I'm back from a components maker that supplies parts to appliance brands. It has its own lines and toolroom, and wants a finished product to fill them: a round robot vacuum cleaner, for dry dust and hair on hard floors and low carpet in flats. It plans 50,000 a year through electronics chains. The factory cost must stay under 45 euros without the dock, so they want to make as much of it themselves as they can.

What it has to do:
- Drive under furniture with 85 mm of room, and turn on the spot between chair legs 400 mm apart. Soft bristles may touch the legs.
- Weigh no more than 3.5 kg.
- Run on 14.4 V at 25 W, with 3,500 Pa of suction: 75 minutes at that power, and two hours on a quiet setting.
- Travel at 0.25 m/s or more.
- Cross square door sills of 12 mm. Some older flats have 20 mm, and they would like those too.
- Hold 0.2 kg of dust, in at least 0.4 litres.
- Notice furniture struck from ahead or from the side, stop at stairs, and find its way home.

It must use their present dock, which gives 19 V at 0.6 A through two floor contacts. These stand 72 mm apart and about 50 mm behind the robot's front edge. The same supply has a 5.5 x 2.1 mm plug, which should fit the robot as well.

Owners empty the dust, change filters and clear hair without tools. A screwdriver is fine for the battery. The top is what sells it in the shop: it must not show scratches, and each chain wants its own colour.

It will be certified to IEC 60335-2-2.

## Design

I start with the weight. I allow 2.9 kg for the robot and 0.2 kg for dust: 3.1 kg, or 30.4 N. At worst the caster carries nothing, and each drive wheel takes 15.2 N.

**What fits under 85 mm**

To turn between chair legs, the body is round and its two driven wheels sit almost on its middle, 6 mm behind it. The farthest hard point is the bumper's rubber strip, 173.4 mm from the axle's middle, so it turns in 347 mm.

A rotating laser turret would map a flat better, but it adds some 20 mm on top and is the dearest sensor I could choose. Height and the 45 euros both rule it out. A gyroscope, a bumper and infrared sensors do the steering.

The height is a stack. The tunnel over the roller reaches 41 mm above the floor and floats up to 45.9. The blower's scroll fills 47 to 57, its suction duct ends at 69.3, the deck at 72 and the lid at 75. The key's ring is highest, at 75.3.

The bin fills most of the rear and slides out backward. A bin lifted from above would need a hatch in the top, which is the face that sells the robot. The battery goes in front: its 0.2 kg, 83 mm ahead of the axle, nearly balances 0.2 kg of dust 98 mm behind it.

For the lid I weigh painted ABS against toughened glass printed on its back. Paint scratches. Glass 303 across and 3 thick costs 0.53 kg, which the mass limit allows, and a new colour is only a new print. ABS grows more than glass: 25 K moves it 142 x 71e-6 x 25 = 0.25 mm at the bond. So the glass is held only by a ring of elastic adhesive, 0.5 thick.

**Sills and the drive**

The tyres are 65 mm across. On a 12 mm square sill the edge lies 25.2 mm ahead of the axle, so lifting 15.2 N takes 0.38 N m a wheel. At 20 mm it lies 30 mm ahead and takes 0.456. I set the peak at 0.45 N m.

A plain brushed 3 W motor with moulded spur gears serves the price better than a brushless motor or a metal gearbox. Four stages give 2.75 x 2.75 x 3 x 2.42 = 54.8 to 1. The motor's 5.7 mN m at 5,000 rpm becomes 0.25 N m after 5% loss a stage, against 0.11 for running. A 12 mm sill asks 1.5 times the motor's rated torque, for a moment. At 85 rpm the robot travels at 0.29 m/s.

The inner axle bearing takes most load: with the wheel overhung, 15.2 x 25.4 / 13.6 = 28 N. At peak torque the gear adds up to 29 N, together 1.1 MPa on a 9.2 mm journal. The last gear teeth are tighter. The peak puts 44 N on teeth 4.5 wide, about 47 MPa, and moist PA6 yields at some 45. The third gear needs wider teeth or a stronger material before release; the model doesn't have them yet.

Each wheel hangs on a trailing arm that swings about its own motor, so the motor's leads hardly move. It drops 26 mm and keeps the tyre on the floor while the body lies on a sill. A spring gives an estimated 7 N at the tyre, less than the tyre carries, so the body normally rests on firm stops.

**Picking up dust**

The roller is 39 mm across, and its bristles bite 1 mm into the floor. Fixed to the chassis, it would lift off or dig in as the floor changes. Its housing therefore pivots, and the roller moves 4.9 mm up and 1.4 down. The pivot lies level with the throat to the bin, so a soft rubber lip on the bin can follow the mouth.

A 6 W motor through three 13:25 stages (7.1 to 1) gives about 0.041 N m at 1,200 rpm, against an estimated 0.04 needed. That is no real margin: the load on carpet must be measured before the motor is settled. Two side brushes need 0.03 N m at 150 rpm, 0.47 W each, from bought 1 W gearmotors.

Air goes through the bin, a mesh and a pleated filter in its lid, then the blower, and leaves behind the left wheel. The blower is bought, rated for 3,500 Pa and 18 W. Its shaft takes 14.7 W.

**Feeling and seeing**

The bumper covers the front half and gives 3.5 mm rearward and 2 mm sideways. Two light barriers are turned 45 degrees outward, so either trips within 1.7 mm of movement from ahead or from its own side. Seven infrared pairs and two dock receivers look out through a dark window. Three sensors watch for stairs, and a switch over each arm tells when the robot is lifted.

**Making it**

At 50,000 a year moulds pay for the plastic pieces; the roller's core is an extruded profile, sawn to length. Top shell, bumper and housings are ABS, and the bin is smoked PC. Gear cases and their covers are glass-filled PA6, which holds the shaft distances. Acetal gears run mostly against PA6 ones. The chassis holds battery and main board, so it is flame-retardant PC-ABS. So is the battery door, as plain ABS would feed a fire in the cells. Leaf spring and charging pads are stamped, and the caster's stem is cold headed.

Large mouldings shrink unequally. The farthest screw towers between chassis and top shell are 267 mm apart, and 0.3% of that is 0.8 mm. The chassis's sockets are therefore slots, 6.6 by 7.6, that point at the robot's centre: their flanks keep the shell concentric, and their length takes up the difference.

**Supply and leads**

Four 18650 cells give 14.4 V x 2.6 Ah = 37.4 Wh. All motors at their current limits draw 1.2 + 2 + 0.8 + 1.3 = 5.3 A, so the battery plug has two 3 A contacts a pole. One main board lies over the battery, with most of its sockets at the edges. Leads to arms, roller housing, bumper and top shell have slack.

**Assembly and service**

Stair sensors, bottom cover and caster go onto the chassis first. Then come the wheel arms under their housings, side drives, roller module, blower with duct, main board and bin. The top shell goes on complete with its lid and is screwed from below; the bumper slides on from the front. Battery, roller, guard and side brushes follow from beneath.

The owner pulls out the bin, frees the roller guard by two tabs, and pulls off caster and side brushes. Two screws open the battery door. A drive wheel is a workshop job, as bumper and top shell must come off first.

**Check against the brief**

- Height 85: met, 75.3. Turning in 400: met, 347.
- Mass 3.5 kg: 2.9 estimated, to be weighed.
- 14.4 V: met. 25 W with full suction: missed with every drive at rated load. The shafts alone take 22.6 W, and the blower's own loss of 18 - 14.7 = 3.3 W makes that 25.9 before any other. On easier floors, where the blower's 18 W leave 7 for all else, it is to be measured. On the others the processor, which measures the battery's current, slows the blower to keep within 25 W.
- 75 minutes: 37.4 / 25 gives 90, to be tested with ageing cells. Two hours needs an average of 18.7 W, to be tested.
- Suction: the blower's rating meets 3,500 Pa; with filters and leaks, to be tested. Slowed on heavier floors, it misses them: will the buyer accept that, or rather more than 25 W there?
- Speed: met by the gearing, 0.29 m/s.
- 12 mm sills: to be tested once the third gear is stronger, for grip at the edge (friction alone would need 25.2 / 20.5 = 1.23, so the tread blocks must hook over it or be made deeper), for the roller guard and above all for the caster. Its radius of 10 mm is less than the sill's height, so the ramped nose must lift it first and the robot needs some way on. At peak torque the arms can swing out and trip the lift switches, so the processor believes them only after a second, ten times what the climb takes at full speed.
- 20 mm sills: missed. Only 14 mm passes under the bumper, and the wheels lack the torque. I keep the bumper low so that it feels low furniture. Would the buyer rather have these sills? Then bumper and nose must rise, and the drive needs more torque and stronger last gears.
- Dust: about 170 cm2 by 31 mm, less rails and grip, is some 0.5 litres: met by volume. The inlet starts 14 mm above the bin's floor, so how much stays in when the fan stops is to be tested.
- Dust and hair on hard floors and low carpet: pick-up to be tested.
- Knocks, stairs and homing: provided for, to be tested.
- Dock and plug: met in position and size, with pads 72 apart and 51 behind the front; contact on their dock is to be tested.
- Care without tools, and battery by screwdriver: met.
- Top: glass and back print serve it; scratching to be tested.
- IEC 60335-2-2: to be tested.
- Own making: mouldings, gears and stampings are drawn for it; motors, blower, cells, sensors and glass are bought. Whether their lines can also take boards and springs is to be asked.
- Cost: not costed; the sum against 45 euros is due before release. Leaving out the turret, brushed motors and moulded gears serve it.

The model below has neither the higher bumper and nose nor the stronger drive that 20 mm sills need. I hold back its release for the third gear, the roller's load on carpet, the cost and the answer on these sills, all of which may alter moulds; the answer on suction or power concerns only the processor's limit and can follow.

design.py (build123d, millimetres) builds the pieces and their assembly, and ends with product, the parts list, where each made piece names the folder of its shop programs. Part 1 of 4:

FILE: design.py
"""Z up, +y forward, +x to its right, origin under the middle of the lid."""
from functools import cache
from math import acos, asin, atan2, cos, degrees, pi, radians, sin, sqrt, tan

from build123d import *


CUT, AND, ASIDE = Mode.SUBTRACT, Mode.INTERSECT, Mode.PRIVATE
SIDES = (1, -1)  # right, left
DRAFT, LEAD_IN = 0.75, 0.3
PILOT, CLEAR, BOSS = 2.3, 3.2, 6.2  # for ISO 7049 ST2.9 screws
SMALL_PILOT, SMALL_CLEAR, SMALL_BOSS = 1.75, 2.4, 5.2  # for ISO 7049 ST2.2 screws
SMALL_SUNK_HEAD, MOTOR_SUNK_HEAD = 3.8, 4.7  # ISO 7050 ST2.2 and ISO 7046 M2.5

# Body
HEIGHT, LID_D, LID_T = 75, 303, 3
DECK_TOP = HEIGHT - LID_T
DECK = DECK_TOP - 2.4  # underside of the deck
BOND_IN, BOND_OUT, BOND_T = 136, 148, 0.5  # the ring of elastic adhesive under the lid
RIM_R, WALL_R, SKIRT_R, WALL = 152, 163, 157, 2.5
SEAM, SHOULDER = 22, 67  # the wall runs from the chassis seam up to the chamfer
END_Y, END_SLANT, END_GAP = -5, 0.35, 5  # the slanted gap between rear wall and bumper
PANEL_AT, PANEL_ARC, PANEL_TOP = -27, 20, 49
GRILLE_AT, GRILLE_SLOTS, GRILLE_PITCH = 205, 8, 4.6
RECESS_Y, RECESS_W, RECESS_Z, RECESS_H, RECESS_FLOOR = 6.5, 31, 36, 22, 155
ROCKER_Y, JACK_Y = -1, 13.5
KEY_Y, KEY_L, KEY_W, KEY_RING = 94, 44, 27, 1.5
KEY_PIVOT, KEY_REACH, KEY_TILT, KEY_PIN, KEY_PLAY = 70.6, 11, 4.2, 2.6, 0.3
TACT_H, TACT_TRAVEL, TACT_PRELOAD = 5, 1.3, 0.25  # the key presses a switch by 1.05 in all, and it makes at 0.7

# Bumper
BUMPER_R, BUMPER_Y, BUMPER_LOW, BUMPER_WALL, BUMPER_LIP = 165, 2, 16, 2.4, 154  # square steps up to 14 pass under it
BUMPER_IN = BUMPER_R - BUMPER_WALL
WINDOW_FROM, WINDOW_LOW, WINDOW_TOP = 10, 26, 55
BUFFER_FROM, BUFFER_LOW, BUFFER_TOP, BUFFER_SEAT = 16, 20, WINDOW_LOW - 0.2, BUMPER_R - 0.85
TRAVEL, SWAY, PEG_FLANK = 3.5, 2, 35  # the bumper gives rearward and to either side; the flanks of its pegs' windows centre it again
RETAINER_SCREWS, GUIDE_TABS = (12, 33, 60, 120, 147, 168), (33, 60, 120, 147)  # degrees round the bumper
RETAINER_SCREW_R, PEG, PEG_D, BUTTRESS_X = 161, (149.3, 12), 4.4, 65
CARRIER_R, CARRIER_FROM, CARRIER_LOW, CARRIER_TOP = 154, 25, 33, 53
CARRIER_SCREW, STRIP_SOCKET_X = (48, 151.5, 60), -16
LEAF_Y, LEAF_LOW, LEAF_W, LEAF_T, LEAF_BEND_R = 153.2, 17, 7, 0.4, 2.4
LEAF_FLAT, LEAF_ARM, LEAF_TIP, LEAF_SET, LEAF_CURL = 24, 30.6, 5, 4.2, 40
LEAF_SCREW, LEAF_TAB = (17, 147.2, 27), 8

# Chassis
UNDER, FLAT_R, NOSE_R, NOSE_Y, LEDGE = 10, 141, 157, -4, 16.3
FLOOR, PLATE, LUG_T = UNDER + WALL, 2, 3.6
COVER_SCREWS = [(s * x, y) for x, y in ((75, 22), (112, 67), (57, 113)) for s in SIDES]
COVER_SOCKET, COVER_CLEAR, COVER_HEAD, COVER_FLOAT = 7.9, 2.6, 4.8, 0.3  # widths of the slots for the cover's bosses, screws and their heads, and the travel each way
TOWERS, TOWER_TOP = [(s * x, y) for x, y in ((118, -84), (66, 48), (31, 138)) for s in SIDES], 59
TOWER_SOCKET, TOWER_CLEAR, TOWER_FLOAT = BOSS + 0.4, 3.4, 0.5  # widths of a tower's slots for boss and screw, and their travel each way
BAY_Y, BAY_L, BAY_W, BAY_TOP, DOOR_SCREW_X = 77, 76, 40, 50, 47
PACK_L, PACK_W, PACK_X = 68, 37, -2.2  # four 18650 cells, two by two
PLUG, PLUG_Z, PLUG_X = (4.1, 14.8, 7.5), 14, PACK_L / 2 + 2.8  # JST XH, five ways, in a socket on the pack's end
PAD_AT, PAD_W, PAD_T, PAD_TAB = (36, 116), 18, 0.5, 5
BLADE_W, BLADE_H, BLADE_Y, BLADE_GRIP = 2.8, 12, -11, 6.5  # each pad's DIN 46244 blade, 2.8 x 0.5
CLIFFS, CLIFF_SEAT = ((148, 90), (145, 33), (145, 147)), 19  # radius and angle about the nose's centre
CLIFF_L, CLIFF_W, CLIFF_H, BARB = 18, 7, 10, 0.5
BUMP_AT, BUMP_SEAT, TAPE_AT = (52, 127), 31, (24, 103)
BUMP_TURN, BUMP_PEG, BUMP_BEAM, BUMP_TRIP, FLAG_Z = 45, 5.5, 10.8, 1.2, 6.7  # turned outward, a bump sensor feels knocks from ahead and from its side
BOARD_X, BOARD_REAR, BOARD_FRONT, BOARD_Z, BOARD_T = 75, 57, 125, 55.5, 1.6
BOARD_SCREWS = [(s * x, y) for x, y in ((60, 74), (50, 101)) for s in SIDES]
KEY_BOARD, KEY_BOARD_Z, KEY_BOARD_T = (-37, 32, 72, 116), 62.4, 1.2
KEY_BOARD_SCREWS, KEY_SOCKET_Y = [(20, 82), (-16.5, 76.5), (-16.5, 111.5)], 106

# Drive wheels: each stage is (module, driving teeth, driven teeth)
WHEEL_STAGES = ((0.5, 12, 33), (0.5, 12, 33), (0.6, 12, 36), (0.7, 12, 29))
WHEEL_SHAFTS = [sum(m * (a + b) / 2 for m, a, b in WHEEL_STAGES[:k]) for k in range(5)]
WHEEL_PLANES = ((2.4, 5.4), (5.8, 10.3), (10.7, 14.2))
SHIFT, BACKLASH = 0.3, 0.1
PIN_SEAT, PIN_FROM, PIN_L = 2.04, 1, 16  # the gears' pins lie in blind seats of case and cover
TYRE_D, TYRE_W, RIM_D, TREADS, TRACK = 65, 15, 57, 24, 230
AXLE_Y, AXLE_Z, PIVOT_Z, ARM = -6, TYRE_D / 2, 29, WHEEL_SHAFTS[-1]
ARM_RISE, ARM_DROP = degrees(asin((AXLE_Z - PIVOT_Z) / ARM)), 30
PIVOT_Y = AXLE_Y + ARM * cos(radians(ARM_RISE))
CASE_X, CASE_R, CASE_H, COVER_T, SLEEVE = 124, 14.3, 14.6, 1.8, 26
CASE_SCREWS = [(17, 11.4), (17, -11.4), (ARM + 14, 0)]
AXLE_END, AXLE_D, AXLE_L, AXLE_HEX, JOURNAL, END_FLOAT = -12, 5, 30, 7.8, 9.2, 0.2
SADDLE, STUB_SADDLE, ARM_FLOAT = 28.45, 6.25, 0.45
LEVER, LEVER_LEAN, WHEEL_MOTOR_HOLES = 22.5, 12, 17
WELL_IN, WELL_OUT, WELL_REAR, WELL_FRONT, HOOD_STEP = 103.6, 144.6, -43, 29.6, 48
HOOD_SCREWS = [(100.2, 14), (100.2, -31.8), (116, -46.8), (148.4, -14)]
SPRING_X, ANCHOR_Y, SPRING_D, SPRING_WIRE = 99.5, -25.5, 7, 0.9
SPRING_Z = PIVOT_Z + LEVER * cos(radians(LEVER_LEAN))
SPRING_FROM, SPRING_TO = ANCHOR_Y - 2.65, PIVOT_Y + LEVER * sin(radians(LEVER_LEAN)) - 0.15  # the hooks' wire
DROP_SWITCH, DROP_SCREW = (133, PIVOT_Y - 8.5), (133, PIVOT_Y - 16)  # close to the pivot: it lets go when the wheel has dropped about 16
DROP_L, DROP_W, DROP_FACE, DROP_BOARD, DROP_STROKE = 13.4, 5.4, 0.8, 8.3, 3.1

# Caster and side brushes
CASTER_Y, CASTER_TRAIL, CASTER_D, CASTER_W, CASTER_WELL = 117, 5, 20, 14, 18
FORK_D, FORK_DECK, FORK_TOP, FORK_CHEEK, SOCKET_TOP = 2 * CASTER_WELL - 3, CASTER_D + 1.5, 29, 3.7, 42
STEM_D, STEM_L, STEM_HEAD, STEM_RING = 4, 23, (6, 1.3), (3.2, 0.7)  # an O-ring keeps the stem in its socket; stem and thrust face run in silicone grease
STEM_Z, STEM_RING_Z = FORK_DECK + STEM_HEAD[1], SOCKET_TOP + 0.5
BRUSH_AT, BRUSH_R, BRUSH_ARM, BRUSH_SLOPE, BRUSH_Z, BRUSH_CLOCK = (97, 82), 76, 22, 15, 10.3, 130
BRUSH_SQUARE, BRUSH_HEAD_Z, BRUSH_LOW, BRUSH_TOP, TUFT_T = 4.2, 7.6, 5.4, 9.4, 1.2
GEARMOTOR_HEADING, GEARMOTOR_Z, GEARMOTOR_EARS = 139, 20, [(10, 17), (10, -17)]

# Roller module
ROLLER_STAGES = ((0.7, 13, 25),) * 3
ROLLER_SHAFTS = [sum(m * (a + b) / 2 for m, a, b in ROLLER_STAGES[:k]) for k in range(4)]
ROLLER_PLANES = ((2.4, 5.9), (6.3, 9.8), (10.2, 13.7))
ROLLER_X, ROLLER_Y, ROLLER_Z, ROLLER_D, CORE_D, CORE_BORE = -4, -22, 18.5, 39, 20, 11  # the bristles bite 1 into the floor
CORE_FROM, CORE_TO, CORE_SLOT, CORE_SLOT_R, CAP_T = -71, 76, 2, 7, 2.4
HOUSING_X, HOUSING_R, HOUSING_LOW, GUARD_OPENING = 81.3, 22.5, 7, 17
MOUTH_Y, MOUTH_TOP, SILL, SILL_H = -58.2, 44, 25, 5.5
HOUSING_TOP, HOUSING_FRONT = ROLLER_Z + HOUSING_R, ROLLER_Y + HOUSING_R + 0.4
FLOAT_Y, FLOAT_Z, FLOAT_SCREW_X, FINGER_Y = -54, 32.5, 90, -43  # the pivot lies level with the middle of the throat
FLOAT, SINK = 8.5, 2.5  # the roller rides on the floor, and follows it 4.9 up and 1.4 down
TRAIN_ANGLE, TRAIN, GEARBOX_H, ROLLER_MOTOR_HOLES = 32, ROLLER_SHAFTS[-1], 14.1, 16
GEARBOX_SCREWS, GEARBOX_NOSE_SCREW = [(TRAIN - 22, 13.6), (TRAIN - 22, -13.6)], (-11.5, 0)
CATCH_X, CATCH_Y, CATCH_Z, CATCH_H, REST_Z, OPENING_FRONT = 40, -37.5, 19, 1.6, 16, 9
SCRAPER_H, DRIVE_JOURNAL = 6.8, 7
BUSH, BUSH_Z, DRIVE_PIN_Z = (3, 6, 3), 15, 8  # bore, outside and length of the drive gear's bush

# Air path
FAN_AT, FAN_LOW, FAN_TOP, FAN_EYE, IMPELLER_D = (-18, 17), 47, 57, 32, 63
FAN_SCREWS = [(-47.5, 46.5), (12.5, 47.5), (-58, 17)]
DUCT_REAR, DUCT_W, DUCT_FLOOR, DUCT_TOP, DUCT_T = -59.3, 42, 59.5, 69.3, 1.5
OUTLET_W, OUTLET_LOW, OUTLET_TOP, DUCT_MOUTH_TOP, FOAM = 37, 49, 60, 59, 4
NOZZLE_END, NOZZLE_REAR, NOZZLE_FRONT = -42, -42, -23.5  # from the blower's axis
EXHAUST_R, EXHAUST_W, EXHAUST_LOW, EXHAUST_FOAM = 154.6, 39, 26, 5
EXHAUST_SCREWS, EXHAUST_SEAT = [(-69, -42), (-134, -39.5)], 64

# Bin
BIN_SEAM, BIN_TOP, WING_AT, LATCH_W = 47, 63, (123, -107), 34
BIN_FRONT, BIN_SIDE, BIN_KNEE, BIN_WALL, BIN_RAIL, BIN_PLAY = -62, 100, -88, 2.5, 84, 0.5
INLET_W, INLET_LOW, INLET_TOP = 76.8, 26.2, 38.3
RAIL_END, RAIL_RAMP, GRIP_W, GRIP_Y, GRIP_TOP = -113, 6.5, 40, -146, 24
CLASP_Y, CLASP_W, CLASP_ROOT, CLASP_GAP, CLASP_T, CLASP_LUG, CLASP_LIFT = -80, 12, 59, 1.1, 1.4, (0.9, 5.4, 1.8), 5  # the lid's two catches
HINGE_Y, HINGE_X, HINGE_BORE, LID_OPEN, BIN_PULL = -58.9, 91.6, 1.99, 190, 220
BIN_PUSH = 0.4  # the gaskets hold the bin against its latch; it can be pushed so much further
SEAL_T, SEAL_GAP, SEAL_LOW = 3, 2.15, 43.8  # the lid's foam seal
FILTER_Y, FILTER_L, FILTER_W, FILTER_T, MESH_T, PLATE_T = -104, 120, 46, 9, 0.3, 1.8
FILTER_FOAM, FILTER_GAP, TRAY_T, TRAY_H = 2, 1.35, 1.2, 5
PLATE_SCREWS = [(s * x, y) for x, y in ((88, -74), (62, -138)) for s in SIDES]
LATCH_Y, LATCH_LOW, LATCH_TRAVEL, LATCH_SPRING_AT = -147.5, 52, 3, (14.8, -153.5)
RUNNER_X, RUNNER_RAMP, HOOK_TOP = 16.5, 25, BIN_TOP + 2.8  # the latch's two runners and its hooks
FINGER_W, FINGER_IN = 22, -154.5  # the latch's recess
PLATE_TOP, LID_ROOF, BIN_STOP = BIN_SEAM + PLATE_T, BIN_TOP - BIN_WALL, BIN_FRONT - 0.45 + BIN_PUSH


# Sketches and features

def polar(r, angle, x=0, y=0):
    return x + r * cos(radians(angle)), y + r * sin(radians(angle))


def both(*spots):
    return [(s * x, y) for x, y in spots for s in SIDES]


def outline(*corners):
    """A closed sketch through (x, y), or (x, y, radius) for a rounded corner."""
    face = Face(Wire.make_polygon([c[:2] for c in corners]))
    for x, y, r in (c for c in corners if len(c) > 2 and c[2]):
        face = face.fillet_2d(r, [face.vertices().sort_by_distance((x, y, 0))[0]])
    return face


def rect(x0, x1, y0, y1, r=0):
    return outline((x0, y0, r), (x1, y0, r), (x1, y1, r), (x0, y1, r))


def oblong(length, width, x=0, y=0, r=0):
    return rect(x - length / 2, x + length / 2, y - width / 2, y + width / 2, r)


def disc(d, x=0, y=0):
    return Face(Wire.make_circle(d / 2, Plane((x, y, 0))))


def discs(d, spots):
    return [disc(d, *spot) for spot in spots]


def slot(a, b, d):
    way = degrees(atan2(b[1] - a[1], b[0] - a[0]))
    p = [polar(d / 2, way + turn, *end) for end, turn in ((a, 90), (a, 180), (a, 270), (b, 270), (b, 0), (b, 90))]
    return Face(Wire([Edge.make_three_point_arc(*p[:3]), Edge.make_line(p[2], p[3]), Edge.make_three_point_arc(*p[3:]), Edge.make_line(p[5], p[0])]))


def radial_slots(width, spots, travel, centre=(0, 0)):
    """Slots that point at one centre: their flanks locate two mouldings there, and their length takes up unlike shrinkage."""
    return [slot(*[polar(s * travel, degrees(atan2(y - centre[1], x - centre[0])), x, y) for s in SIDES], width) for x, y in spots]


def hexagon(across_flats):
    return outline(*[polar(across_flats / sqrt(3), 60 * k) for k in range(6)])


def paired(sketch):
    return [sketch, sketch.mirror(Plane.YZ)]


def pad(sketch, start, end, draft=0, mode=Mode.ADD, on=Plane.XY):
    """Extrudes sketches along their plane's normal; with draft they narrow from start to end."""
    faces = [f for s in (sketch if isinstance(sketch, list) else [sketch]) for f in s.faces()]
    faces = [on.offset(start) * (-f if f.normal_at().Z > 0 else f) for f in faces]
    return extrude(faces, abs(end - start), dir=on.z_dir * (1 if end > start else -1), taper=draft, mode=mode)


def turned(profile, start=0, end=360, at=(0, 0), mode=Mode.ADD):
    """Revolves (r, z) corners about an upright axis."""
    section = Pos(*at) * Rot(0, 0, start) * (Plane.XZ * outline(*profile))
    return revolve(section, Axis((*at, 0), (0, 0, 1)), end - start, mode=mode)


def band(r0, r1, z0, z1, flare=0):
    """A ring's section; with flare it grows taller outward."""
    rise = flare * (r1 - r0)
    return [(r0, z0), (r1, z0 - rise), (r1, z1 + rise), (r0, z1)]


def pilots(d, spots, mouth, bottom, on=Plane.XY):
    """Cored holes for tapping screws."""
    pad(discs(d + 0.1, spots), mouth, bottom, DRAFT, CUT, on)


def lead_in(d, spots, mouth, inward):
    """Chamfers the mouths of upright bores."""
    pad(discs(d + 2 * LEAD_IN, spots), mouth, mouth + inward * (LEAD_IN + 0.1), 45, CUT)


def countersink(head, spots, face, inward):
    """Takes a 90 degree head 0.1 below the face."""
    pad(discs(head + 0.2, spots), face, face + inward * head / 3, 45, CUT)


def grown(sketch, by):
    return Face(sketch.outer_wire().offset_2d(by))


MIDDLE = [(0, 0)]
ALONG_X, ALONG_Y = Plane.YZ, Plane((0, 0, 0), (-1, 0, 0), (0, 1, 0))  # sketches in (y, z) and (-x, z)


def teeth(module, count, shift, phase=0):
    """A spur gear's outline, 20 degree involute, with a tooth on the +x axis."""
    r, angle = module * count / 2, radians(20)
    base, tip, root = r * cos(angle), r + module * (1 + shift), r - module * (1.25 - shift)
    thick = module * (pi / 2 + 2 * shift * tan(angle)) - BACKLASH * module
    involute = lambda a: tan(a) - a
    half = lambda at: degrees(thick / (2 * r) + involute(angle) - involute(acos(min(base / at, 1))))
    edges = []
    for k in range(count):
        mid, radii = phase + 360 * k / count, (root, (max(root, base) + tip) / 2, tip)
        rise, fall = ([polar(at, mid + way * half(at)) for at in radii] for way in (-1, 1))
        edges += [Edge.make_three_point_arc(*rise), Edge.make_line(rise[2], fall[2]), Edge.make_three_point_arc(*fall[::-1]),
                  Edge.make_line(fall[0], polar(root, mid + 360 / count - half(root)))]
    return Face(Wire(edges))


def driving(stage):
    return teeth(stage[0], stage[1], SHIFT)


def driven(stage):
    return teeth(stage[0], stage[2], -SHIFT, 180 + 180 / stage[2])


# Outer skin

def rear_plan(inset=0):
    y, far = END_Y - inset, 175
    return outline((RIM_R, y), (far, y - END_SLANT * (far - RIM_R)), (far, -far), (-far, -far), (-far, y - END_SLANT * (far - RIM_R)), (-RIM_R, y))


def bin_edge(offset):
    """The bin's right edge, from its knee out past the wing."""
    way = atan2(WING_AT[1] - BIN_KNEE, WING_AT[0] - BIN_SIDE)
    knee = (BIN_SIDE + offset, BIN_KNEE + offset * tan((pi / 2 + way) / 2))
    return [knee, polar(45, degrees(way), *knee)]


def bin_plan(offset=0, front=None):
    right = [(BIN_SIDE + offset, front or BIN_FRONT + offset), *bin_edge(offset), (bin_edge(offset)[1][0], -175)]
    return outline(*right, *[(-x, y) for x, y in reversed(right)])


def bay_walls(jog=0):
    """With a jog they step outward round the catches of the bin's lid."""
    def side(offset):
        step = CLASP_Y + CLASP_W / 2 + 1.5 + 0.4 * offset
        knee, end = bin_edge(offset)
        aside = [(knee[0], step + jog), (knee[0] + jog, step), (knee[0] + jog, knee[1] + jog * (end[1] - knee[1]) / (end[0] - knee[0]))]
        return [(knee[0], -56), *(aside if jog else [knee]), end]
    return paired(outline(*side(BIN_PLAY), *reversed(side(BIN_PLAY + 2.4))))


def shell_room(mode=Mode.ADD):
    """The hollow of the top shell."""
    inner, skirt = WALL_R - WALL, SKIRT_R - WALL
    rear = turned([(RIM_R - 2, SEAM - 1), (inner, SEAM - 1), (inner - 0.5, SHOULDER - 0.6), (inner - 1.5, 69.2), (157, 70.4), (154, 70.8), (RIM_R, DECK), (RIM_R - 2, DECK)], mode=ASIDE)
    front = turned([(0, SEAM - 1), (skirt + 0.5, SEAM - 1), (skirt, DECK - 1), (RIM_R, DECK), (0, DECK)], mode=ASIDE)
    return front + (rear & pad(rear_plan(WALL), SEAM - 1, HEIGHT, DRAFT, ASIDE))


def panel_plan(grow=0, top=PANEL_TOP):
    """The notch that a side panel fills, seen from outside."""
    half = WALL_R * sin(radians(PANEL_ARC / 2)) + grow
    return outline((-half - 0.3, SEAM - 1), (half + 0.3, SEAM - 1), (half, top + grow, 1), (-half, top + grow, 1))


def shell_notches():
    """Openings in the top shell's wall: the bin's, the two panels' and the bumper's."""
    bay = pad(bin_plan(BIN_PLAY + 0.45, BIN_KNEE + 8), SEAM - 1, BIN_TOP + BIN_PLAY, 0.55, ASIDE)
    bay = bay.fillet(3.4, [e for e in bay.edges().group_by(Axis.Z)[-1] if 105 < abs(e.center().X) < 130])
    panel = pad(panel_plan(0.15), 150, 170, mode=ASIDE, on=ALONG_X)
    return [bay, Rot(0, 0, PANEL_AT) * panel, Rot(0, 0, GRILLE_AT) * panel, pad(rect(-170, 170, 24, 170), SEAM - 1, DECK - 2.6, 2, ASIDE)]


def key_outline(inset=0):
    reach = (KEY_L - KEY_W) / 2
    return slot((0, -reach), (0, reach), KEY_W - 2 * inset)


def key_opening():
    """Down to the ledges that stop the key, and the seats of its trunnions."""
    ledge = KEY_PIVOT - (KEY_L / 2 - KEY_RING - KEY_PLAY) * sin(radians(KEY_TILT))
    return [pad(Pos(0, KEY_Y) * key_outline(KEY_RING), DECK_TOP, ledge, DRAFT, ASIDE),
            pad(slot((KEY_Y, KEY_PIVOT), (KEY_Y, HEIGHT), KEY_PIN + 0.25), -KEY_W / 2 - 0.5, KEY_W / 2 + 0.5, mode=ASIDE, on=ALONG_X)]


@cache
def make_top_shell():
    with BuildPart() as shell:
        turned([(RIM_R, SEAM), (WALL_R, SEAM), (WALL_R - 0.5, SHOULDER), (161, 71.2), (158.7, 72.8), (158, 72.5), (157.3, 73.4), (RIM_R + 0.1, HEIGHT - 0.2), (RIM_R, DECK_TOP)])
        pad(rear_plan(), SEAM, HEIGHT, DRAFT, AND)
        turned([(0, SEAM), (SKIRT_R + 0.5, SEAM), (SKIRT_R, DECK_TOP - 1.2), (RIM_R, DECK_TOP), (0, DECK_TOP)])
        add(shell_room(), mode=CUT)
        # walls, bulkhead and ribbed roof of the bin's bay
        inside = turned([(0, SEAM), (WALL_R - 1, SEAM), (WALL_R - 1.5, SHOULDER), (157, DECK_TOP - 0.5), (0, DECK_TOP - 0.5)], mode=ASIDE)
        add([wall & inside for wall in pad(bay_walls(jog=5.3), DECK + 1.6, SEAM, 0.55, ASIDE).solids()])
        add(shell_notches(), mode=CUT)
        pad(paired(rect(DUCT_W + 2, BIN_SIDE + 2, -57.6, -55.8)), DECK, 52, DRAFT)
        guides = [oblong(1.4, 100, x, -114) for x in (-80, -52, -24, 24, 52, 80)]
        across = [oblong(length, 1.4, 0, y) for length, y in ((203, -66), (214, -86), (226, -110), (180, -134))]  # shorter, so that the bin meets only the guides
        for ribs, low in ((guides, BIN_TOP + BIN_PLAY), (across, BIN_TOP + BIN_PLAY + 1.5)):
            add([rib & inside for rib in pad(ribs, DECK + 1.6, low, DRAFT, ASIDE).solids()])
        # stiffening of the deck's front half and the screw bosses
        turned([(131.3, DECK), (131.4, DECK - 3), (132.6, DECK - 3), (132.7, DECK)], 20, 160)
        pad([Rot(0, 0, a) * rect(132, SKIRT_R - 1, -0.7, 0.7) for a in (21, 36, 51, 66, 90, 114, 129, 144, 159)], DECK + 0.5, DECK - 2.5, DRAFT)
        pad(discs(BOSS + 0.3, TOWERS), DECK, TOWER_TOP, DRAFT)
        pilots(PILOT, TOWERS, TOWER_TOP, DECK)
        for spots, seat in ((KEY_BOARD_SCREWS, KEY_BOARD_Z + KEY_BOARD_T), (EXHAUST_SCREWS, EXHAUST_SEAT)):
            pad(discs(SMALL_BOSS, spots), DECK, seat, DRAFT)
            pilots(SMALL_PILOT, spots, seat, DECK + 0.4)
        # the key's seats and stops
        pad(paired(rect(KEY_W / 2 - KEY_RING + 0.1, KEY_W / 2 + 2.5, KEY_Y - 3.4, KEY_Y + 3.4)) + [oblong(10, 6, 0, KEY_Y + s * (KEY_L / 2 - 1)) for s in SIDES], DECK, KEY_PIVOT - 3.4)
        add(key_opening(), mode=CUT)
        # the lid is glued only in this seat, so that the deck can grow and shrink under the glass
        turned([(BOND_IN - BOND_T, DECK_TOP), (BOND_IN, DECK_TOP - BOND_T), (BOND_OUT, DECK_TOP - BOND_T), (BOND_OUT + BOND_T, DECK_TOP)], mode=CUT)
    return shell.part


def make_lid():
    with BuildPart() as lid:
        turned([(0, 0), (LID_D / 2, 0), (LID_D / 2, LID_T - 0.5), (LID_D / 2 - 0.5, LID_T), (0, LID_T)])
        pad(Pos(0, KEY_Y) * key_outline(-0.2), 0, LID_T, mode=CUT)
    return lid.part


def make_key_surround():
    with BuildPart() as ring:
        pad(key_outline(), 0, LID_T + 0.3, DRAFT)
        fillet(ring.edges().group_by(Axis.Z)[-1], 0.6)
        pad(key_outline(KEY_RING), 0, LID_T + 0.3, DRAFT, CUT)
    return ring.part


def make_key():
    """One cap that rocks on two trunnions: start ahead, home behind."""
    top = HEIGHT + 0.2 - KEY_PIVOT
    with BuildPart() as key:
        pad(key_outline(KEY_RING + KEY_PLAY), 0, top, 1)
        fillet(key.edges().group_by(Axis.Z)[-1], 0.5)
        pad(key_outline(KEY_RING + KEY_PLAY + 2), 0, top - WALL, 1, CUT)
        pad(slot((-8, 0), (8, 0), 0.9), top - 0.25, top, mode=CUT)
        for s in SIDES:  # trunnions and the stems that press the switches
            pad(disc(KEY_PIN), s * (KEY_W / 2 - KEY_RING - 2), s * KEY_W / 2, on=ALONG_X)
            pad(disc(3.2, 0, s * KEY_REACH), top - WALL, KEY_BOARD_Z + KEY_BOARD_T + TACT_H - TACT_PRELOAD - KEY_PIVOT, 1)
    return key.part


def panel_blank():
    """A piece of the wall about the +x axis, with a flange that is glued behind it."""
    inner = WALL_R - WALL
    plate = turned([(inner - 0.01, SEAM), (WALL_R, SEAM), (WALL_R - 0.5, SHOULDER), (inner - 0.51, SHOULDER)], -15, 15, mode=ASIDE)
    flange = turned([(inner - 1.4, SEAM), (inner - 0.01, SEAM), (inner - 0.51, SHOULDER), (inner - 1.9, SHOULDER)], -15, 15, mode=ASIDE)
    return [plate & pad(panel_plan(), 150, 170, mode=ASIDE, on=ALONG_X), flange & pad(panel_plan(2.5), 150, 170, mode=ASIDE, on=ALONG_X)]


def panel_recess():
    return pad(oblong(RECESS_W, RECESS_H, RECESS_Y, RECESS_Z, 1.5), WALL_R, RECESS_FLOOR, 2, ASIDE, ALONG_X)


def make_switch_panel():
    with BuildPart() as panel:
        add(panel_blank())
        pad(oblong(RECESS_W + 3, RECESS_H + 3, RECESS_Y, RECESS_Z, 3), WALL_R - 3.6, RECESS_FLOOR - 1.6, 2, on=ALONG_X)
        add(panel_recess(), mode=CUT)
        pad([oblong(8.6, 13.6, ROCKER_Y, RECESS_Z), disc(8.1, JACK_Y, RECESS_Z)], RECESS_FLOOR - 2, RECESS_FLOOR, mode=CUT, on=ALONG_X)  # KCD11 rocker, 5.5 x 2.1 jack
    return panel.part


def make_exhaust_grille():
    with BuildPart() as grille:  # the left wall's panel
        add(panel_blank())
        row = [GRILLE_PITCH * (k - (GRILLE_SLOTS - 1) / 2) for k in range(GRILLE_SLOTS)]
        pad([slot((y, EXHAUST_LOW + 2), (y, PANEL_TOP - 3.5), 3) for y in row], WALL_R + 1, WALL_R - 7, 1, CUT, ALONG_X)
    return grille.part


# Bumper, built about its own centre

def bumper_plan():
    y, far = END_Y + END_GAP - BUMPER_Y, 175
    return outline((RIM_R, y), (far, y - END_SLANT * (far - RIM_R)), (far, far), (-far, far), (-far, y - END_SLANT * (far - RIM_R)), (-RIM_R, y))


def window_body(play):
    """The window, with a rebate all round."""
    edge = degrees(play / BUMPER_R)
    return [turned(band(BUMPER_R - 1 - play / 4, BUMPER_R + 10 * play, WINDOW_LOW + 0.06 - play, WINDOW_TOP - 0.06 + play, 0.06), WINDOW_FROM - edge, 180 - WINDOW_FROM + edge, mode=ASIDE),
            turned(band(BUMPER_IN - play, BUMPER_R - 0.5, WINDOW_LOW + 2 - play, WINDOW_TOP - 2 + play, 0.1), WINDOW_FROM + 1 - edge, 179 - WINDOW_FROM + edge, mode=ASIDE)]


def under_tabs(radius):
    """All below the sloping top of the bumper's tabs and bosses."""
    return turned([(0, 0), (radius, 0), (radius, SEAM + 2.3), (145, SEAM + 1.6), (0, SEAM + 1.6)], mode=ASIDE)


@cache
def make_bumper():
    with BuildPart() as bumper:
        turned([(BUMPER_IN + 0.15, BUMPER_LOW), (BUMPER_R - 0.35, BUMPER_LOW), (BUMPER_R, BUFFER_LOW - 0.5), (BUMPER_R, SHOULDER), (163.2, 71.5), (161.6, 72.9), (157.5, 74.2), (BUMPER_LIP, HEIGHT - 0.3),
                (BUMPER_LIP, 72.7), (157.2, 72.2), (160.5, 71.2), (161.5, 70.2), (BUMPER_IN, SHOULDER - 0.4), (BUMPER_IN, SEAM + 2.2)], -5, 185)
        pad(bumper_plan(), 0, HEIGHT, mode=AND)
        add(window_body(0.1), mode=CUT)
        turned(band(BUFFER_SEAT, BUMPER_R + 1, BUFFER_LOW - 0.1, WINDOW_LOW + 1), WINDOW_FROM - degrees(0.1 / BUMPER_R), 180 - WINDOW_FROM + degrees(0.1 / BUMPER_R), mode=CUT)
        # bosses for retainer and carrier, and the tabs that ride on the chassis rim
        inside = pad(disc(2 * BUMPER_IN + 1.6), 0, HEIGHT, mode=ASIDE)
        bosses = pad([slot(polar(RETAINER_SCREW_R, a), polar(BUMPER_R, a), SMALL_BOSS) for a in RETAINER_SCREWS], SEAM + 2.4, BUMPER_LOW, DRAFT, ASIDE)
        tabs = pad([Rot(0, 0, a) * rect(149 + 3.5 * abs(cos(radians(a))), BUMPER_IN + 0.5, -4, 4, 0.4) for a in GUIDE_TABS], SEAM + 0.05, SEAM + 2.4, mode=ASIDE)
        add([part & under_tabs(BUMPER_IN + 0.8) for part in (*bosses.solids(), *tabs.solids())])
        pilots(SMALL_PILOT, [polar(RETAINER_SCREW_R, a) for a in RETAINER_SCREWS], BUMPER_LOW, SEAM + 0.6)
        x, y, z = CARRIER_SCREW
        add([boss & inside for boss in pad(discs(SMALL_BOSS + 0.3, both((x, z))), BUMPER_IN - 2, y - BUMPER_Y, DRAFT, ASIDE, ALONG_Y).solids()])
        pilots(SMALL_PILOT, both((x, z)), y - BUMPER_Y, y - BUMPER_Y + 5.4, ALONG_Y)
    return bumper.part


def make_window():
    with BuildPart() as window:
        add(window_body(0))
        for start in (WINDOW_FROM, 180.1 - BUFFER_FROM):  # its ends step down beside the buffer strip
            turned(band(BUFFER_SEAT + 0.02, BUMPER_R, BUFFER_LOW, WINDOW_LOW + 1), start, start + BUFFER_FROM - WINDOW_FROM - 0.1)
    return window.part


def make_buffer_strip():
    with BuildPart() as strip:
        turned([(BUFFER_SEAT, BUFFER_LOW), (BUMPER_R + 0.4, BUFFER_LOW + 0.2), (BUMPER_R + 0.4, BUFFER_TOP - 0.2), (BUFFER_SEAT, BUFFER_TOP)], BUFFER_FROM, 180 - BUFFER_FROM)
    return strip.part


def make_bumper_retainer():
    peg, screws = (PEG[0], PEG[1] - BUMPER_Y), [polar(RETAINER_SCREW_R, a) for a in RETAINER_SCREWS]
    with BuildPart() as retainer:
        turned([(140, BUMPER_LOW - 2), (BUMPER_R - 1.6, BUMPER_LOW - 2), (BUMPER_R - 0.4, BUMPER_LOW - 0.8), (BUMPER_R - 0.4, BUMPER_LOW), (140, BUMPER_LOW)], 0, 180)
        pad(disc(306, 0, -5), 0, SEAM, mode=CUT)
        pad(paired(slot(peg, (peg[0] + 5, peg[1]), PEG_D)), BUMPER_LOW - 2, BUMPER_LOW)
        pad(discs(PEG_D, both(peg)), BUMPER_LOW, BUMPER_LOW + 3.5, DRAFT)
        pad(discs(SMALL_CLEAR, screws), 0, SEAM, mode=CUT)
        countersink(SMALL_SUNK_HEAD, screws, BUMPER_LOW - 2, 1)
    return retainer.part


def bump_place(s):
    return Pos(s * BUMP_AT[0], BUMP_AT[1]) * Rot(0, 0, -s * BUMP_TURN)


def bump_flag():
    """A level blade whose slanted edge stands just short of the right bump sensor's beam."""
    place = Pos(0, -BUMPER_Y) * bump_place(1)
    middle = (place * Pos(0, BUMP_BEAM + BUMP_TRIP)).position
    blade = pad(oblong(7, 1.9, -middle.X, BUMP_SEAT + FLAG_Z), CARRIER_R - 6, middle.Y - 5, DRAFT, ASIDE, ALONG_Y)
    return blade & pad((place * rect(-20, 20, BUMP_BEAM + BUMP_TRIP, 40)) & disc(2 * CARRIER_R + 1.6), CARRIER_LOW, CARRIER_TOP, mode=ASIDE)


def make_sensor_carrier():
    x, y, z = CARRIER_SCREW
    back, lip = CARRIER_R + 1.6, BUMPER_IN - 0.6
    with BuildPart() as carrier:
        turned([(CARRIER_R, CARRIER_LOW), (lip, CARRIER_LOW + 0.25), (lip, CARRIER_LOW + 1.45), (back, CARRIER_LOW + 1.7), (back, CARRIER_TOP - 1.7), (lip, CARRIER_TOP - 1.45),
                (lip, CARRIER_TOP - 0.25), (CARRIER_R, CARRIER_TOP)], CARRIER_FROM, 180 - CARRIER_FROM)
        pad(paired(outline((x - 3.5, CARRIER_TOP - 1), (x + 11, CARRIER_TOP - 1), (x + 4.5, z + 3.5, 3), (x - 3.5, z + 3.5, 3))), y - BUMPER_Y - 1.8, y - BUMPER_Y, on=ALONG_Y)
        pad(discs(SMALL_CLEAR, both((x, z))), 140, 160, mode=CUT, on=ALONG_Y)
        add(paired(bump_flag()))
        pad(oblong(15, 6, -STRIP_SOCKET_X, (CARRIER_LOW + CARRIER_TOP) / 2), 150, 160, mode=CUT, on=ALONG_Y)
    return carrier.part


def make_sensor_strip():
    back, mid = CARRIER_R + 1.6, (CARRIER_LOW + CARRIER_TOP) / 2
    with BuildPart() as strip:
        turned(band(back + 0.02, back + 0.8, mid - 6, mid + 6), CARRIER_FROM + 2, 178 - CARRIER_FROM)
        pad([Rot(0, 0, 90 + 19 * k) * rect(back + 0.4, back + 5.5, -6, 6, 1) for k in range(-3, 4)], mid - 3, mid + 3)
        pad([disc(4.6, *polar(back + 2.8, 90 + s * 11)) for s in SIDES], mid - 3, mid + 3)
        pad(oblong(14, 5, -STRIP_SOCKET_X, mid), 150, back - 0.6, on=ALONG_Y)
    return strip.part


def make_bumper_spring():
    """A leaf whose middle is screwed to the nose by two tabs."""
    knee = polar(LEAF_ARM, LEAF_SET, LEAF_FLAT, LEAF_Y + LEAF_T / 2)
    right = [(LEAF_FLAT, LEAF_Y + LEAF_T / 2), knee, polar(LEAF_TIP, LEAF_SET - LEAF_CURL, *knee)]
    x, y, z = LEAF_SCREW
    with BuildPart() as leaf:
        with BuildSketch(Plane.XY.offset(LEAF_LOW)):
            with BuildLine():
                FilletPolyline(*[(-u, v) for u, v in reversed(right)], *right, radius=LEAF_BEND_R + LEAF_T / 2)
            trace(line_width=LEAF_T)
        extrude(amount=LEAF_W)
        hook = outline((LEAF_Y, LEAF_LOW + 1), (LEAF_Y + LEAF_T, LEAF_LOW + 1), (LEAF_Y + LEAF_T, z + LEAF_T, LEAF_BEND_R + LEAF_T), (y - 3.5, z + LEAF_T), (y - 3.5, z), (LEAF_Y, z, LEAF_BEND_R))
        for s in SIDES:
            pad(hook, s * x - LEAF_TAB / 2, s * x + LEAF_TAB / 2, on=ALONG_X)
        pad(discs(SMALL_CLEAR, both((x, y))), z, z + 1, mode=CUT)
    return leaf.part


# Chassis

def chassis_body(inset, top):
    """The tub: chamfered at the rear, ramped at the nose, with a ledge for the bumper's retainer."""
    low = UNDER + inset
    rear = turned([(0, low), (FLAT_R - 0.15 * inset, low), (WALL_R - 0.5 - inset, 17 + 0.75 * inset), (WALL_R - inset, SEAM), (WALL_R - inset, top + 1), (0, top + 1)], mode=ASIDE)
    nose = turned([(0, low), (FLAT_R - 1 - 0.35 * inset, low), (148 - 0.35 * inset, LEDGE + inset), (NOSE_R - 0.1 - inset, LEDGE + inset), (NOSE_R - inset, SEAM), (NOSE_R - inset, top + 1), (0, top + 1)],
                  at=(0, NOSE_Y), mode=ASIDE)
    return (rear & pad(rear_plan(inset), 0, top, mode=ASIDE)) + (nose & pad(rect(-175, 175, END_Y - 4, 175), 0, top, mode=ASIDE))


def gearmotor_place(s):
    return Pos(s * BRUSH_AT[0], BRUSH_AT[1], GEARMOTOR_Z) * Rot(0, 0, 90 + s * (GEARMOTOR_HEADING - 90))


def cliff_place(r, angle):
    return Pos(*polar(r, angle, 0, NOSE_Y)) * Rot(0, 0, angle - 90)


GEARMOTOR_SCREWS = [tuple((gearmotor_place(s) * Pos(*ear)).position)[:2] for s in SIDES for ear in GEARMOTOR_EARS]
FLOAT_SCREWS = [(ROLLER_X + s * FLOAT_SCREW_X, FLOAT_Y) for s in SIDES]
DOOR_SCREWS = both((DOOR_SCREW_X, BAY_Y))
PILLARS = ((BOARD_SCREWS, BOARD_Z), (FAN_SCREWS, FAN_TOP - 2), (FLOAT_SCREWS, FLOAT_Z), (both(BUMP_AT), BUMP_SEAT))


def cliff_clip():
    """A snap arm at one end of a cliff sensor; the window under the sensor hollows it below its barb."""
    x, top = CLIFF_L / 2, CLIFF_SEAT + CLIFF_H
    side = outline((x - BARB, CLIFF_SEAT), (x + 1.5, CLIFF_SEAT), (x + 1.3, top + 2), (x + 0.4, top + 2), (x - BARB, top + 0.4))
    return pad(side, -3, 3, mode=ASIDE, on=Plane.XZ) & pad(oblong(2 * CLIFF_L, 4), CLIFF_SEAT, top + 3, DRAFT, ASIDE)


def peg_window():
    """The room of the bumper's right peg; the spring holds the peg in the V at its front."""
    flank, back = SWAY * tan(radians(PEG_FLANK)), TRAVEL + 0.1
    right = [(SWAY, -flank), (SWAY, -flank - 1), (SWAY - 1.2, -back)]
    return Pos(*PEG) * grown(outline((0, 0), *right, *[(-x, y) for x, y in reversed(right)]), PEG_D / 2)


def finger_notches(grow=0):
    """Room for a fingertip at the tabs of the roller's guard."""
    return [rect(x - 8 - grow, x + 8 + grow, OPENING_FRONT - (0 if grow else 5), OPENING_FRONT + 11 + grow, 1 if grow else 3) for x in (ROLLER_X + s * CATCH_X for s in SIDES)]


def door_outline(grow=0):
    return oblong(2 * DOOR_SCREW_X + 13 + 2 * grow, BAY_W + 3 + 2 * grow, 0, BAY_Y - 0.5, 5 + grow)


def hood_lugs(width):
    """From each of a wheel housing's screws into its wall."""
    *inner, (x1, y1), (x2, y2), r = *HOOD_SCREWS, width / 2
    corner = r - 0.4
    return [*[outline((x - r, y - r, corner), (WELL_IN + 1, y - r), (WELL_IN + 1, y + r), (x - r, y + r, corner)) for x, y in inner],
            outline((x1 - r, y1 - r, corner), (x1 + r, y1 - r, corner), (x1 + r, WELL_REAR + 1), (x1 - r, WELL_REAR + 1)),
            outline((WELL_OUT - 1, y2 - r), (x2 + r, y2 - r, corner), (x2 + r, y2 + r, corner), (WELL_OUT - 1, y2 + r))]


def tower_slots(width):
    """They keep the top shell concentric with the chassis."""
    return radial_slots(width, TOWERS, TOWER_FLOAT)


def cover_slots(width):
    """They keep the bottom cover centred round the battery door."""
    return radial_slots(width, COVER_SCREWS, COVER_FLOAT, (0, BAY_Y))


def chassis_pockets():
    """All that opens downward: battery bay, caster well, screw towers, the cliff sensors' windows and the coring of the pillars."""
    ribs = [oblong(2, 2.4, x, BAY_Y + s * (BAY_W / 2 + 0.3)) for x in (-20, 20) for s in SIDES]
    return [pad(discs(9.4, DOOR_SCREWS), UNDER, UNDER + 2.2, DRAFT, ASIDE), pad(cover_slots(COVER_SOCKET), UNDER, UNDER + 1.5, DRAFT, ASIDE),
            pad(oblong(BAY_L, BAY_W, 0, BAY_Y, 3) - ribs, UNDER, BAY_TOP, 0.55, ASIDE), pad(disc(2 * CASTER_WELL, 0, CASTER_Y), UNDER, FORK_TOP + 0.05, DRAFT, ASIDE),
            pad(disc(STEM_D + 0.35, 0, CASTER_Y), FORK_TOP, SOCKET_TOP, 0.5, ASIDE), pad(disc(STEM_D + 1.4, 0, CASTER_Y), FORK_TOP, FORK_TOP + 1, 30, ASIDE),
            pad(discs(8.6, TOWERS), UNDER, TOWER_TOP - 2, DRAFT, ASIDE), pad(discs(4.2, both(*HOOD_SCREWS)), UNDER, PIVOT_Z - 10.2, DRAFT, ASIDE),
            *[cliff_place(*c) * pad(oblong(CLIFF_L + 0.6, 4.9), UNDER, CLIFF_SEAT + CLIFF_H + 0.05, 0.55, ASIDE) for c in CLIFFS],
            *[pad(discs(3.4 + 0.026 * (top - 21), spots), UNDER, top - 11, DRAFT, ASIDE) for spots, top in PILLARS]]

@cache
def make_chassis():
    root = UNDER + 1
    with BuildPart() as fittings:
        # battery bay, caster well and screw towers
        pad(oblong(BAY_L + 4, BAY_W + 4, 0, BAY_Y, 5), root, BAY_TOP + 2, DRAFT)
        pad([slot((x, y), (0.9 * x, y), 13) for x, y in DOOR_SCREWS] + discs(11, COVER_SCREWS), root, UNDER + 4, DRAFT)
        pad(discs(BOSS, DOOR_SCREWS), root, UNDER + 12, DRAFT)
        pad(discs(SMALL_BOSS, COVER_SCREWS), root, UNDER + 8.5, DRAFT)
        pad(disc(2 * CASTER_WELL + 4, 0, CASTER_Y), root, FORK_TOP + 2, DRAFT)
        pad(disc(STEM_D + 4.4, 0, CASTER_Y), FORK_TOP, SOCKET_TOP, DRAFT)
        pad(discs(12, TOWERS), root, TOWER_TOP + 1.5, DRAFT)
        for spots, top in PILLARS:
            pad(discs(BOSS + 0.026 * (top - root), spots), root, top, DRAFT)
        pad(discs(BOSS, GEARMOTOR_SCREWS), root, GEARMOTOR_Z + 4, DRAFT)
        # pegs that clock the bump sensors
        pad(paired(bump_place(1) * slot((-BOSS / 2, 0), (-BUMP_PEG, 0), 2.7)), root, BUMP_SEAT, DRAFT)
        pad(paired(bump_place(1) * disc(2, -BUMP_PEG)), BUMP_SEAT, BUMP_SEAT + 2.4, 3)
        # seats, cheeks and clips of the cliff sensors
        pad([cliff_place(*c) * oblong(CLIFF_L + 4, CLIFF_W + 4, r=1.5) for c in CLIFFS], root, CLIFF_SEAT, DRAFT)
        pad([cliff_place(*c) * oblong(CLIFF_L - 4, 1.6, 0, s * (CLIFF_W / 2 + 0.9)) for c in CLIFFS for s in SIDES], CLIFF_SEAT, CLIFF_SEAT + 7, DRAFT)
        add([cliff_place(*c) * Rot(0, 0, turn) * cliff_clip() for c in CLIFFS for turn in (0, 180)])
        # floor ribs
        ribs = [rect(x - 0.8, x + 0.8, OPENING_FRONT + 1, BAY_Y - BAY_W / 2 - 1) for x in (-22, 0, 22)] + [rect(-84, 84, 33.2, 34.8)]
        ribs += paired(rect(115.2, 116.8, -80, -49)) + paired(rect(WELL_OUT - 1, WALL_R, -32.8, -31.2)) + paired(rect(BIN_SIDE + 1, 150, -66.8, -65.2))
        pad(ribs, root, SEAM - 1.5, DRAFT)
        pad(paired(rect(WELL_OUT - 1, WELL_OUT + 3, PEG[1] - 9, PEG[1] + 5)), root, LEDGE + WALL)  # beside the windows of the bumper's pegs
        # wheel wells with the saddles of the arms
        well = outline((WELL_IN, PIVOT_Y + 17.5), (WELL_IN, WELL_REAR), (WELL_OUT, WELL_REAR), (WELL_OUT, PIVOT_Y + 5.6), (WELL_OUT - 3.8, PIVOT_Y + 5.6), (WELL_OUT - 3.8, PIVOT_Y - 5.6),
                       (WELL_OUT - 2, PIVOT_Y - 5.6), (WELL_OUT - 2, WELL_REAR + 2), (WELL_IN + 2.4, WELL_REAR + 2), (WELL_IN + 2.4, PIVOT_Y + 17.5))
        pad(paired(well), root, PIVOT_Z, DRAFT)
        pad([face for lug in hood_lugs(BOSS + 0.6) for face in paired(lug)], root, PIVOT_Z, DRAFT)
        # rim of the roller's opening, posts of its pivot, walls and stops of the bin's bay
        pad([rect(-WELL_IN - 1, WELL_IN + 1, OPENING_FRONT, OPENING_FRONT + 2), *finger_notches(2)], root, REST_Z, DRAFT)
        for s in SIDES:
            pad([rect(ROLLER_X + s * 82, ROLLER_X + s * 85, FLOAT_Y - 4.2, FLOAT_Y + 4.6), rect(ROLLER_X + s * 84, ROLLER_X + s * 87.5, FLOAT_Y - 1.2, FLOAT_Y + 1.2)], root, FLOAT_Z, DRAFT)
        pad(bay_walls() + paired(rect(BIN_SIDE - 10, BIN_SIDE + 2, BIN_STOP, BIN_STOP + 1.8)), root, SEAM, DRAFT)
        pad([slot((s * LEAF_SCREW[0], LEAF_SCREW[1]), (s * LEAF_SCREW[0], LEAF_SCREW[1] + 0.8), SMALL_BOSS + 0.4) for s in SIDES], root, LEAF_SCREW[2], DRAFT)
        add(chassis_body(1, HEIGHT), mode=AND)
    with BuildPart() as chassis:
        add(chassis_body(0, SEAM))
        add(chassis_body(WALL, SEAM + 1), mode=CUT)
        # openings for bin, roller, wheels and side brushes
        ledges = paired(outline((BIN_RAIL, BIN_FRONT + 1), (BIN_SIDE + 8, BIN_FRONT + 1), (BIN_SIDE + 8, BIN_KNEE - 4), (BIN_RAIL + 4, RAIL_END), (BIN_RAIL, RAIL_END + 7)))
        pad(bin_plan(BIN_PLAY + 0.2, BIN_STOP) - ledges, 0, SEAM, mode=CUT)
        pad(bin_plan(BIN_PLAY + 0.2, BIN_STOP), FLOOR, SEAM, mode=CUT)
        neck = [(ROLLER_X + s * 82, y) for s, y in ((1, -42), (1, BIN_FRONT - 1), (-1, BIN_FRONT - 1), (-1, -42))]
        pad(outline((-96, OPENING_FRONT), (96, OPENING_FRONT), (96, -42), *neck, (-96, -42)), 0, SEAM, mode=CUT)
        wheel = outline((WELL_IN + 2.3, WELL_REAR + 1.9), (WELL_OUT - 2.1, WELL_REAR + 1.9), (WELL_OUT - 2.1, PIVOT_Y - 5.5), (WELL_OUT - 3.7, PIVOT_Y - 5.5), (WELL_OUT - 3.7, PIVOT_Y + 10.5),
                        (CASE_X - 0.8, PIVOT_Y + 10.5), (CASE_X - 0.8, 33), (WELL_IN + 2.3, 33))
        pad(paired(wheel) + discs(14, both(BRUSH_AT)), 0, SEAM, mode=CUT)
        add(fittings.part)
        pad(rect(-LEAF_FLAT + 2, LEAF_FLAT - 2, LEAF_Y - 3.2, LEAF_Y), SEAM, LEDGE, DRAFT)
        ring = disc(2 * BUMPER_IN + 0.05, 0, BUMPER_Y - TRAVEL) - disc(2 * NOSE_R - 3, 0, NOSE_Y)
        pad([ring & rib for rib in paired(oblong(2.4, 30, BUTTRESS_X, NOSE_R - 15))], SEAM, LEDGE + 0.2, DRAFT)  # the bumper lands on these at a knock
        add(chassis_pockets(), mode=CUT)
        for s in SIDES:
            pad(disc(SADDLE, PIVOT_Y, PIVOT_Z), s * (WELL_IN - 1), s * CASE_X, mode=CUT, on=ALONG_X)
            pad(disc(STUB_SADDLE, PIVOT_Y, PIVOT_Z), s * (WELL_OUT - 5), s * (WELL_OUT + 1), mode=CUT, on=ALONG_X)
            pad(disc(4.7, FLOAT_Y, FLOAT_Z), ROLLER_X + s * 81, ROLLER_X + s * 86, mode=CUT, on=ALONG_X)
        # holes and seats
        for spots, top in (*PILLARS, (GEARMOTOR_SCREWS, GEARMOTOR_Z + 4)):
            pilots(PILOT, spots, top, top - (9.2 if top > BUMP_SEAT - 1 else 8.4))
        pilots(PILOT, both(*HOOD_SCREWS), PIVOT_Z, PIVOT_Z - 8.6)
        pilots(PILOT, DOOR_SCREWS, UNDER + 2.2, UNDER + 10.7)
        pilots(SMALL_PILOT, COVER_SCREWS, UNDER + 1.5, UNDER + 7.2)
        pilots(SMALL_PILOT, both(LEAF_SCREW[:2]), LEAF_SCREW[2], LEDGE + 2)
        pad(tower_slots(TOWER_SOCKET), TOWER_TOP, TOWER_TOP + 2, mode=CUT)
        pad(tower_slots(TOWER_CLEAR), TOWER_TOP - 3, TOWER_TOP, mode=CUT)
        pad(tower_slots(TOWER_SOCKET + 2 * LEAD_IN), TOWER_TOP + 1.5, TOWER_TOP + 1.4 - LEAD_IN, 45, CUT)
        pad([Pos(*spot) * (oblong(PAD_W + 2, PAD_TAB + 4, r=1.5) + rect(-4, 4, BLADE_Y - 3, 0, 1.5)) for spot in both(PAD_AT)], UNDER, FLOOR, mode=CUT)
        pad(finger_notches(), REST_Z, UNDER, DRAFT, CUT)
        pad(paired(peg_window()), UNDER, SEAM, mode=CUT)
        pad(oblong(10, 17, BAY_L / 2, BAY_Y, 1), BAY_TOP + 3, BAY_TOP - 10, 2, CUT)  # way for the battery's lead and its plug
    return chassis.part


def make_bottom_cover():
    with BuildPart() as cover:
        turned([(0, 0), (FLAT_R - 3.6, 0), (FLAT_R - 1.1, PLATE), (0, PLATE)], at=(0, NOSE_Y))  # its edge carries the nose's ramp on down
        edge = [(WELL_IN, OPENING_FRONT + 1.5, 2), (WELL_IN, 34, 2), (CASE_X - 2, 34, 2), (CASE_X - 2, PIVOT_Y + 11, 2), (150, PIVOT_Y + 11, 0), (150, 150, 0)]
        pad(outline(*edge, *[(-x, y, r) for x, y, r in reversed(edge)]), 0, PLATE, mode=AND)
        pad([door_outline(0.25), disc(2 * CASTER_WELL - 2, 0, CASTER_Y), rect(-9, 9, CASTER_Y, NOSE_R), *discs(34, both(BRUSH_AT)), *discs(8.6, TOWERS), *finger_notches()], 0, PLATE, mode=CUT)
        pad(discs(7.6, COVER_SCREWS), 0, PLATE + 1.5, DRAFT)
        pad(cover_slots(COVER_HEAD), 0, PLATE, mode=CUT)
        pad(cover_slots(COVER_CLEAR), 0, PLATE + 2, mode=CUT)
        pad([oblong(1.2, PAD_TAB + 0.4, x + s * (PAD_W / 2 - 0.55), y) for x, y in both(PAD_AT) for s in SIDES], 0, PLATE, mode=CUT)
        pad([oblong(BLADE_W + 0.4, 1.2, x, y + BLADE_Y + 0.55) for x, y in both(PAD_AT)], 0, PLATE, mode=CUT)
    return cover.part


def make_battery_door():
    with BuildPart() as door:
        pad(door_outline(), 0, PLATE)
        pad(discs(9, DOOR_SCREWS), 0, PLATE + 2.2, DRAFT)
        pad(discs(6.2, DOOR_SCREWS), 0, 2.6, mode=CUT)
        pad(discs(CLEAR, DOOR_SCREWS), 0, 5, mode=CUT)
        pad([oblong(1.2, 24, PACK_X + s * (PACK_L / 2 + 0.8), BAY_Y) for s in SIDES], PLATE, 8, 1)
    return door.part


def make_battery_cushion():
    with BuildPart() as cushion:
        pad(oblong(PACK_L - 8, PACK_W - 18, r=2), 0, FOAM)
    return cushion.part


def make_battery():
    with BuildPart() as pack:
        pad(oblong(PACK_W, PACK_W, 0, PACK_W / 2, 9), -PACK_L / 2, PACK_L / 2, on=ALONG_X)
        pad(rect(PACK_L / 2, PLUG_X + 2.8, -8.3, 8.3), PLUG_Z - 2, PLUG_Z + 4.5)
        pad(oblong(PLUG[0] - 0.06, PLUG[1], PLUG_X), PLUG_Z, PLUG_Z + 4.5, mode=CUT)
    return pack.part


def make_battery_plug():
    with BuildPart() as plug:
        pad(oblong(*PLUG[:2]), 0, PLUG[2])
    return plug.part


PAD_BEND_R, PAD_FOLD = 0.5, 3


def make_charging_pad(folded=True):
    """A plate under the bottom cover; two tabs pass through the cover and are folded over, and a blade stands up for the lead."""
    x, t, r, top = PAD_W / 2, PAD_T, PAD_BEND_R, PLATE
    end = [(x, top + t, r + t), (x - PAD_FOLD, top + t), (x - PAD_FOLD, top), (x - t, top, r)] if folded else [(x, top + PAD_FOLD - 0.5), (x - t, top + PAD_FOLD - 0.5)]
    right = [(x, -t, r + t), *end, (x - t, 0, r)]
    with BuildPart() as plate:
        pad(oblong(PAD_W - 4, PAD_W, r=1.5), -t, 0)
        for s in SIDES:
            pad(outline((0, -t), *[(s * c[0], *c[1:]) for c in right], (0, 0)), -PAD_TAB / 2, PAD_TAB / 2, on=ALONG_Y)
        pad(outline((0, -t), (BLADE_Y, -t, r + t), (BLADE_Y, BLADE_H), (BLADE_Y + t, BLADE_H), (BLADE_Y + t, 0, r), (0, 0)), -BLADE_W / 2, BLADE_W / 2, on=ALONG_X)
    return plate.part


def make_pad_receptacle():
    with BuildPart() as receptacle:
        pad(oblong(4.6, 2.4, r=0.6), 0, 14)
        pad(oblong(BLADE_W + 0.1, PAD_T - 0.04), 0, BLADE_GRIP, mode=CUT)
    return receptacle.part


def make_cliff_sensor():
    with BuildPart() as sensor:
        pad(oblong(CLIFF_L, CLIFF_W), 0, CLIFF_H)
        pad(discs(3.6, both((4, 0))), 0, -2)
    return sensor.part


def make_bump_sensor():
    with BuildPart() as sensor:
        pad(rect(-7.5, 7.5, -4, 13, 1), 0, 1.2)
        pad(rect(4, 13, 1.2, FLAG_Z + 5.5) - rect(6.5, 13, FLAG_Z - 2.5, FLAG_Z + 2.5), -3, 3, on=ALONG_X)  # its slot lies level, so that the flag is free to go any way
        pad([disc(CLEAR), *discs(2.1, both((BUMP_PEG, 0)))], 0, 2, mode=CUT)
    return sensor.part


def make_tape_sensor():
    with BuildPart() as sensor:
        pad(oblong(12, 4), 0, 1)
        pad(oblong(4, 3, -3), 1, 2.5)
    return sensor.part


# Wheel arms, built along z (outward) with the gear train along x

def arm_place(s):
    return Location(Plane((s * CASE_X, PIVOT_Y, PIVOT_Z), (0, -cos(radians(ARM_RISE)), sin(radians(ARM_RISE))), (s, 0, 0)))


LEVER_TURN = Rot(0, 0, LEVER_LEAN - ARM_RISE)


def case_outline(inset=0):
    return slot((0, 0), (ARM, 0), 2 * (CASE_R - inset))


def case_with_ears():
    return case_outline(0.1) + discs(SMALL_BOSS + 1.4, CASE_SCREWS)


def lever_outline():
    return LEVER_TURN * outline((-2, CASE_R - 1), (2, CASE_R - 1), (2, LEVER - 3), (-2, LEVER - 3))


@cache
def make_left_gear_case():
    floor, (plane_a, plane_b, _) = 2, WHEEL_PLANES
    with BuildPart() as case:
        pad([case_outline(0.1), *discs(SMALL_BOSS + 1.4, CASE_SCREWS)], 0, CASE_H, DRAFT)
        pad(case_outline(1.9), CASE_H, floor, DRAFT, CUT)
        pad(discs(SMALL_BOSS + 0.2, CASE_SCREWS), floor, CASE_H, DRAFT)
        # the sleeve holds the motor and is the inner journal; its lever takes the spring
        pad(disc(2 * CASE_R), 0, -SLEEVE, 0.55)
        pad(disc(25.1), -SLEEVE, 0, 0.55, CUT)
        pad(lever_outline() - disc(2 * CASE_R - 1.6), -SLEEVE, 0, 0.55)
        pad(LEVER_TURN * (disc(7, 0, LEVER) - disc(2.4, 0, LEVER)), -SLEEVE, -SLEEVE + 3)
        pad([disc(6.6), *discs(CLEAR, [(0, s * WHEEL_MOTOR_HOLES / 2) for s in SIDES])], 0, floor, mode=CUT)  # size 370 motor face
        # pin seats and the axle's bearing
        pad(disc(4.4, WHEEL_SHAFTS[1]), floor, plane_a[0] - 0.2)
        pad([disc(4.4, WHEEL_SHAFTS[2]), disc(4.4, WHEEL_SHAFTS[3]), disc(JOURNAL + 3.6, ARM)], floor, plane_b[0] - 0.2, DRAFT)
        pad([disc(PIN_SEAT, x) for x in WHEEL_SHAFTS[1:4]], PIN_FROM, CASE_H, mode=CUT)
        pad(disc(JOURNAL + 0.15, ARM), 0, CASE_H, mode=CUT)
        lead_in(PIN_SEAT, [(WHEEL_SHAFTS[1], 0)], plane_a[0] - 0.2, -1)
        lead_in(PIN_SEAT, [(x, 0) for x in WHEEL_SHAFTS[2:4]], plane_b[0] - 0.2, -1)
        lead_in(JOURNAL + 0.15, [(ARM, 0)], plane_b[0] - 0.2, -1)
        lead_in(25.1, MIDDLE, -SLEEVE, 1)
        pilots(SMALL_PILOT, CASE_SCREWS, CASE_H, floor)
    return case.part


def make_right_gear_case():
    with BuildPart() as case:
        add(make_left_gear_case().mirror(Plane.XZ))
    return case.part
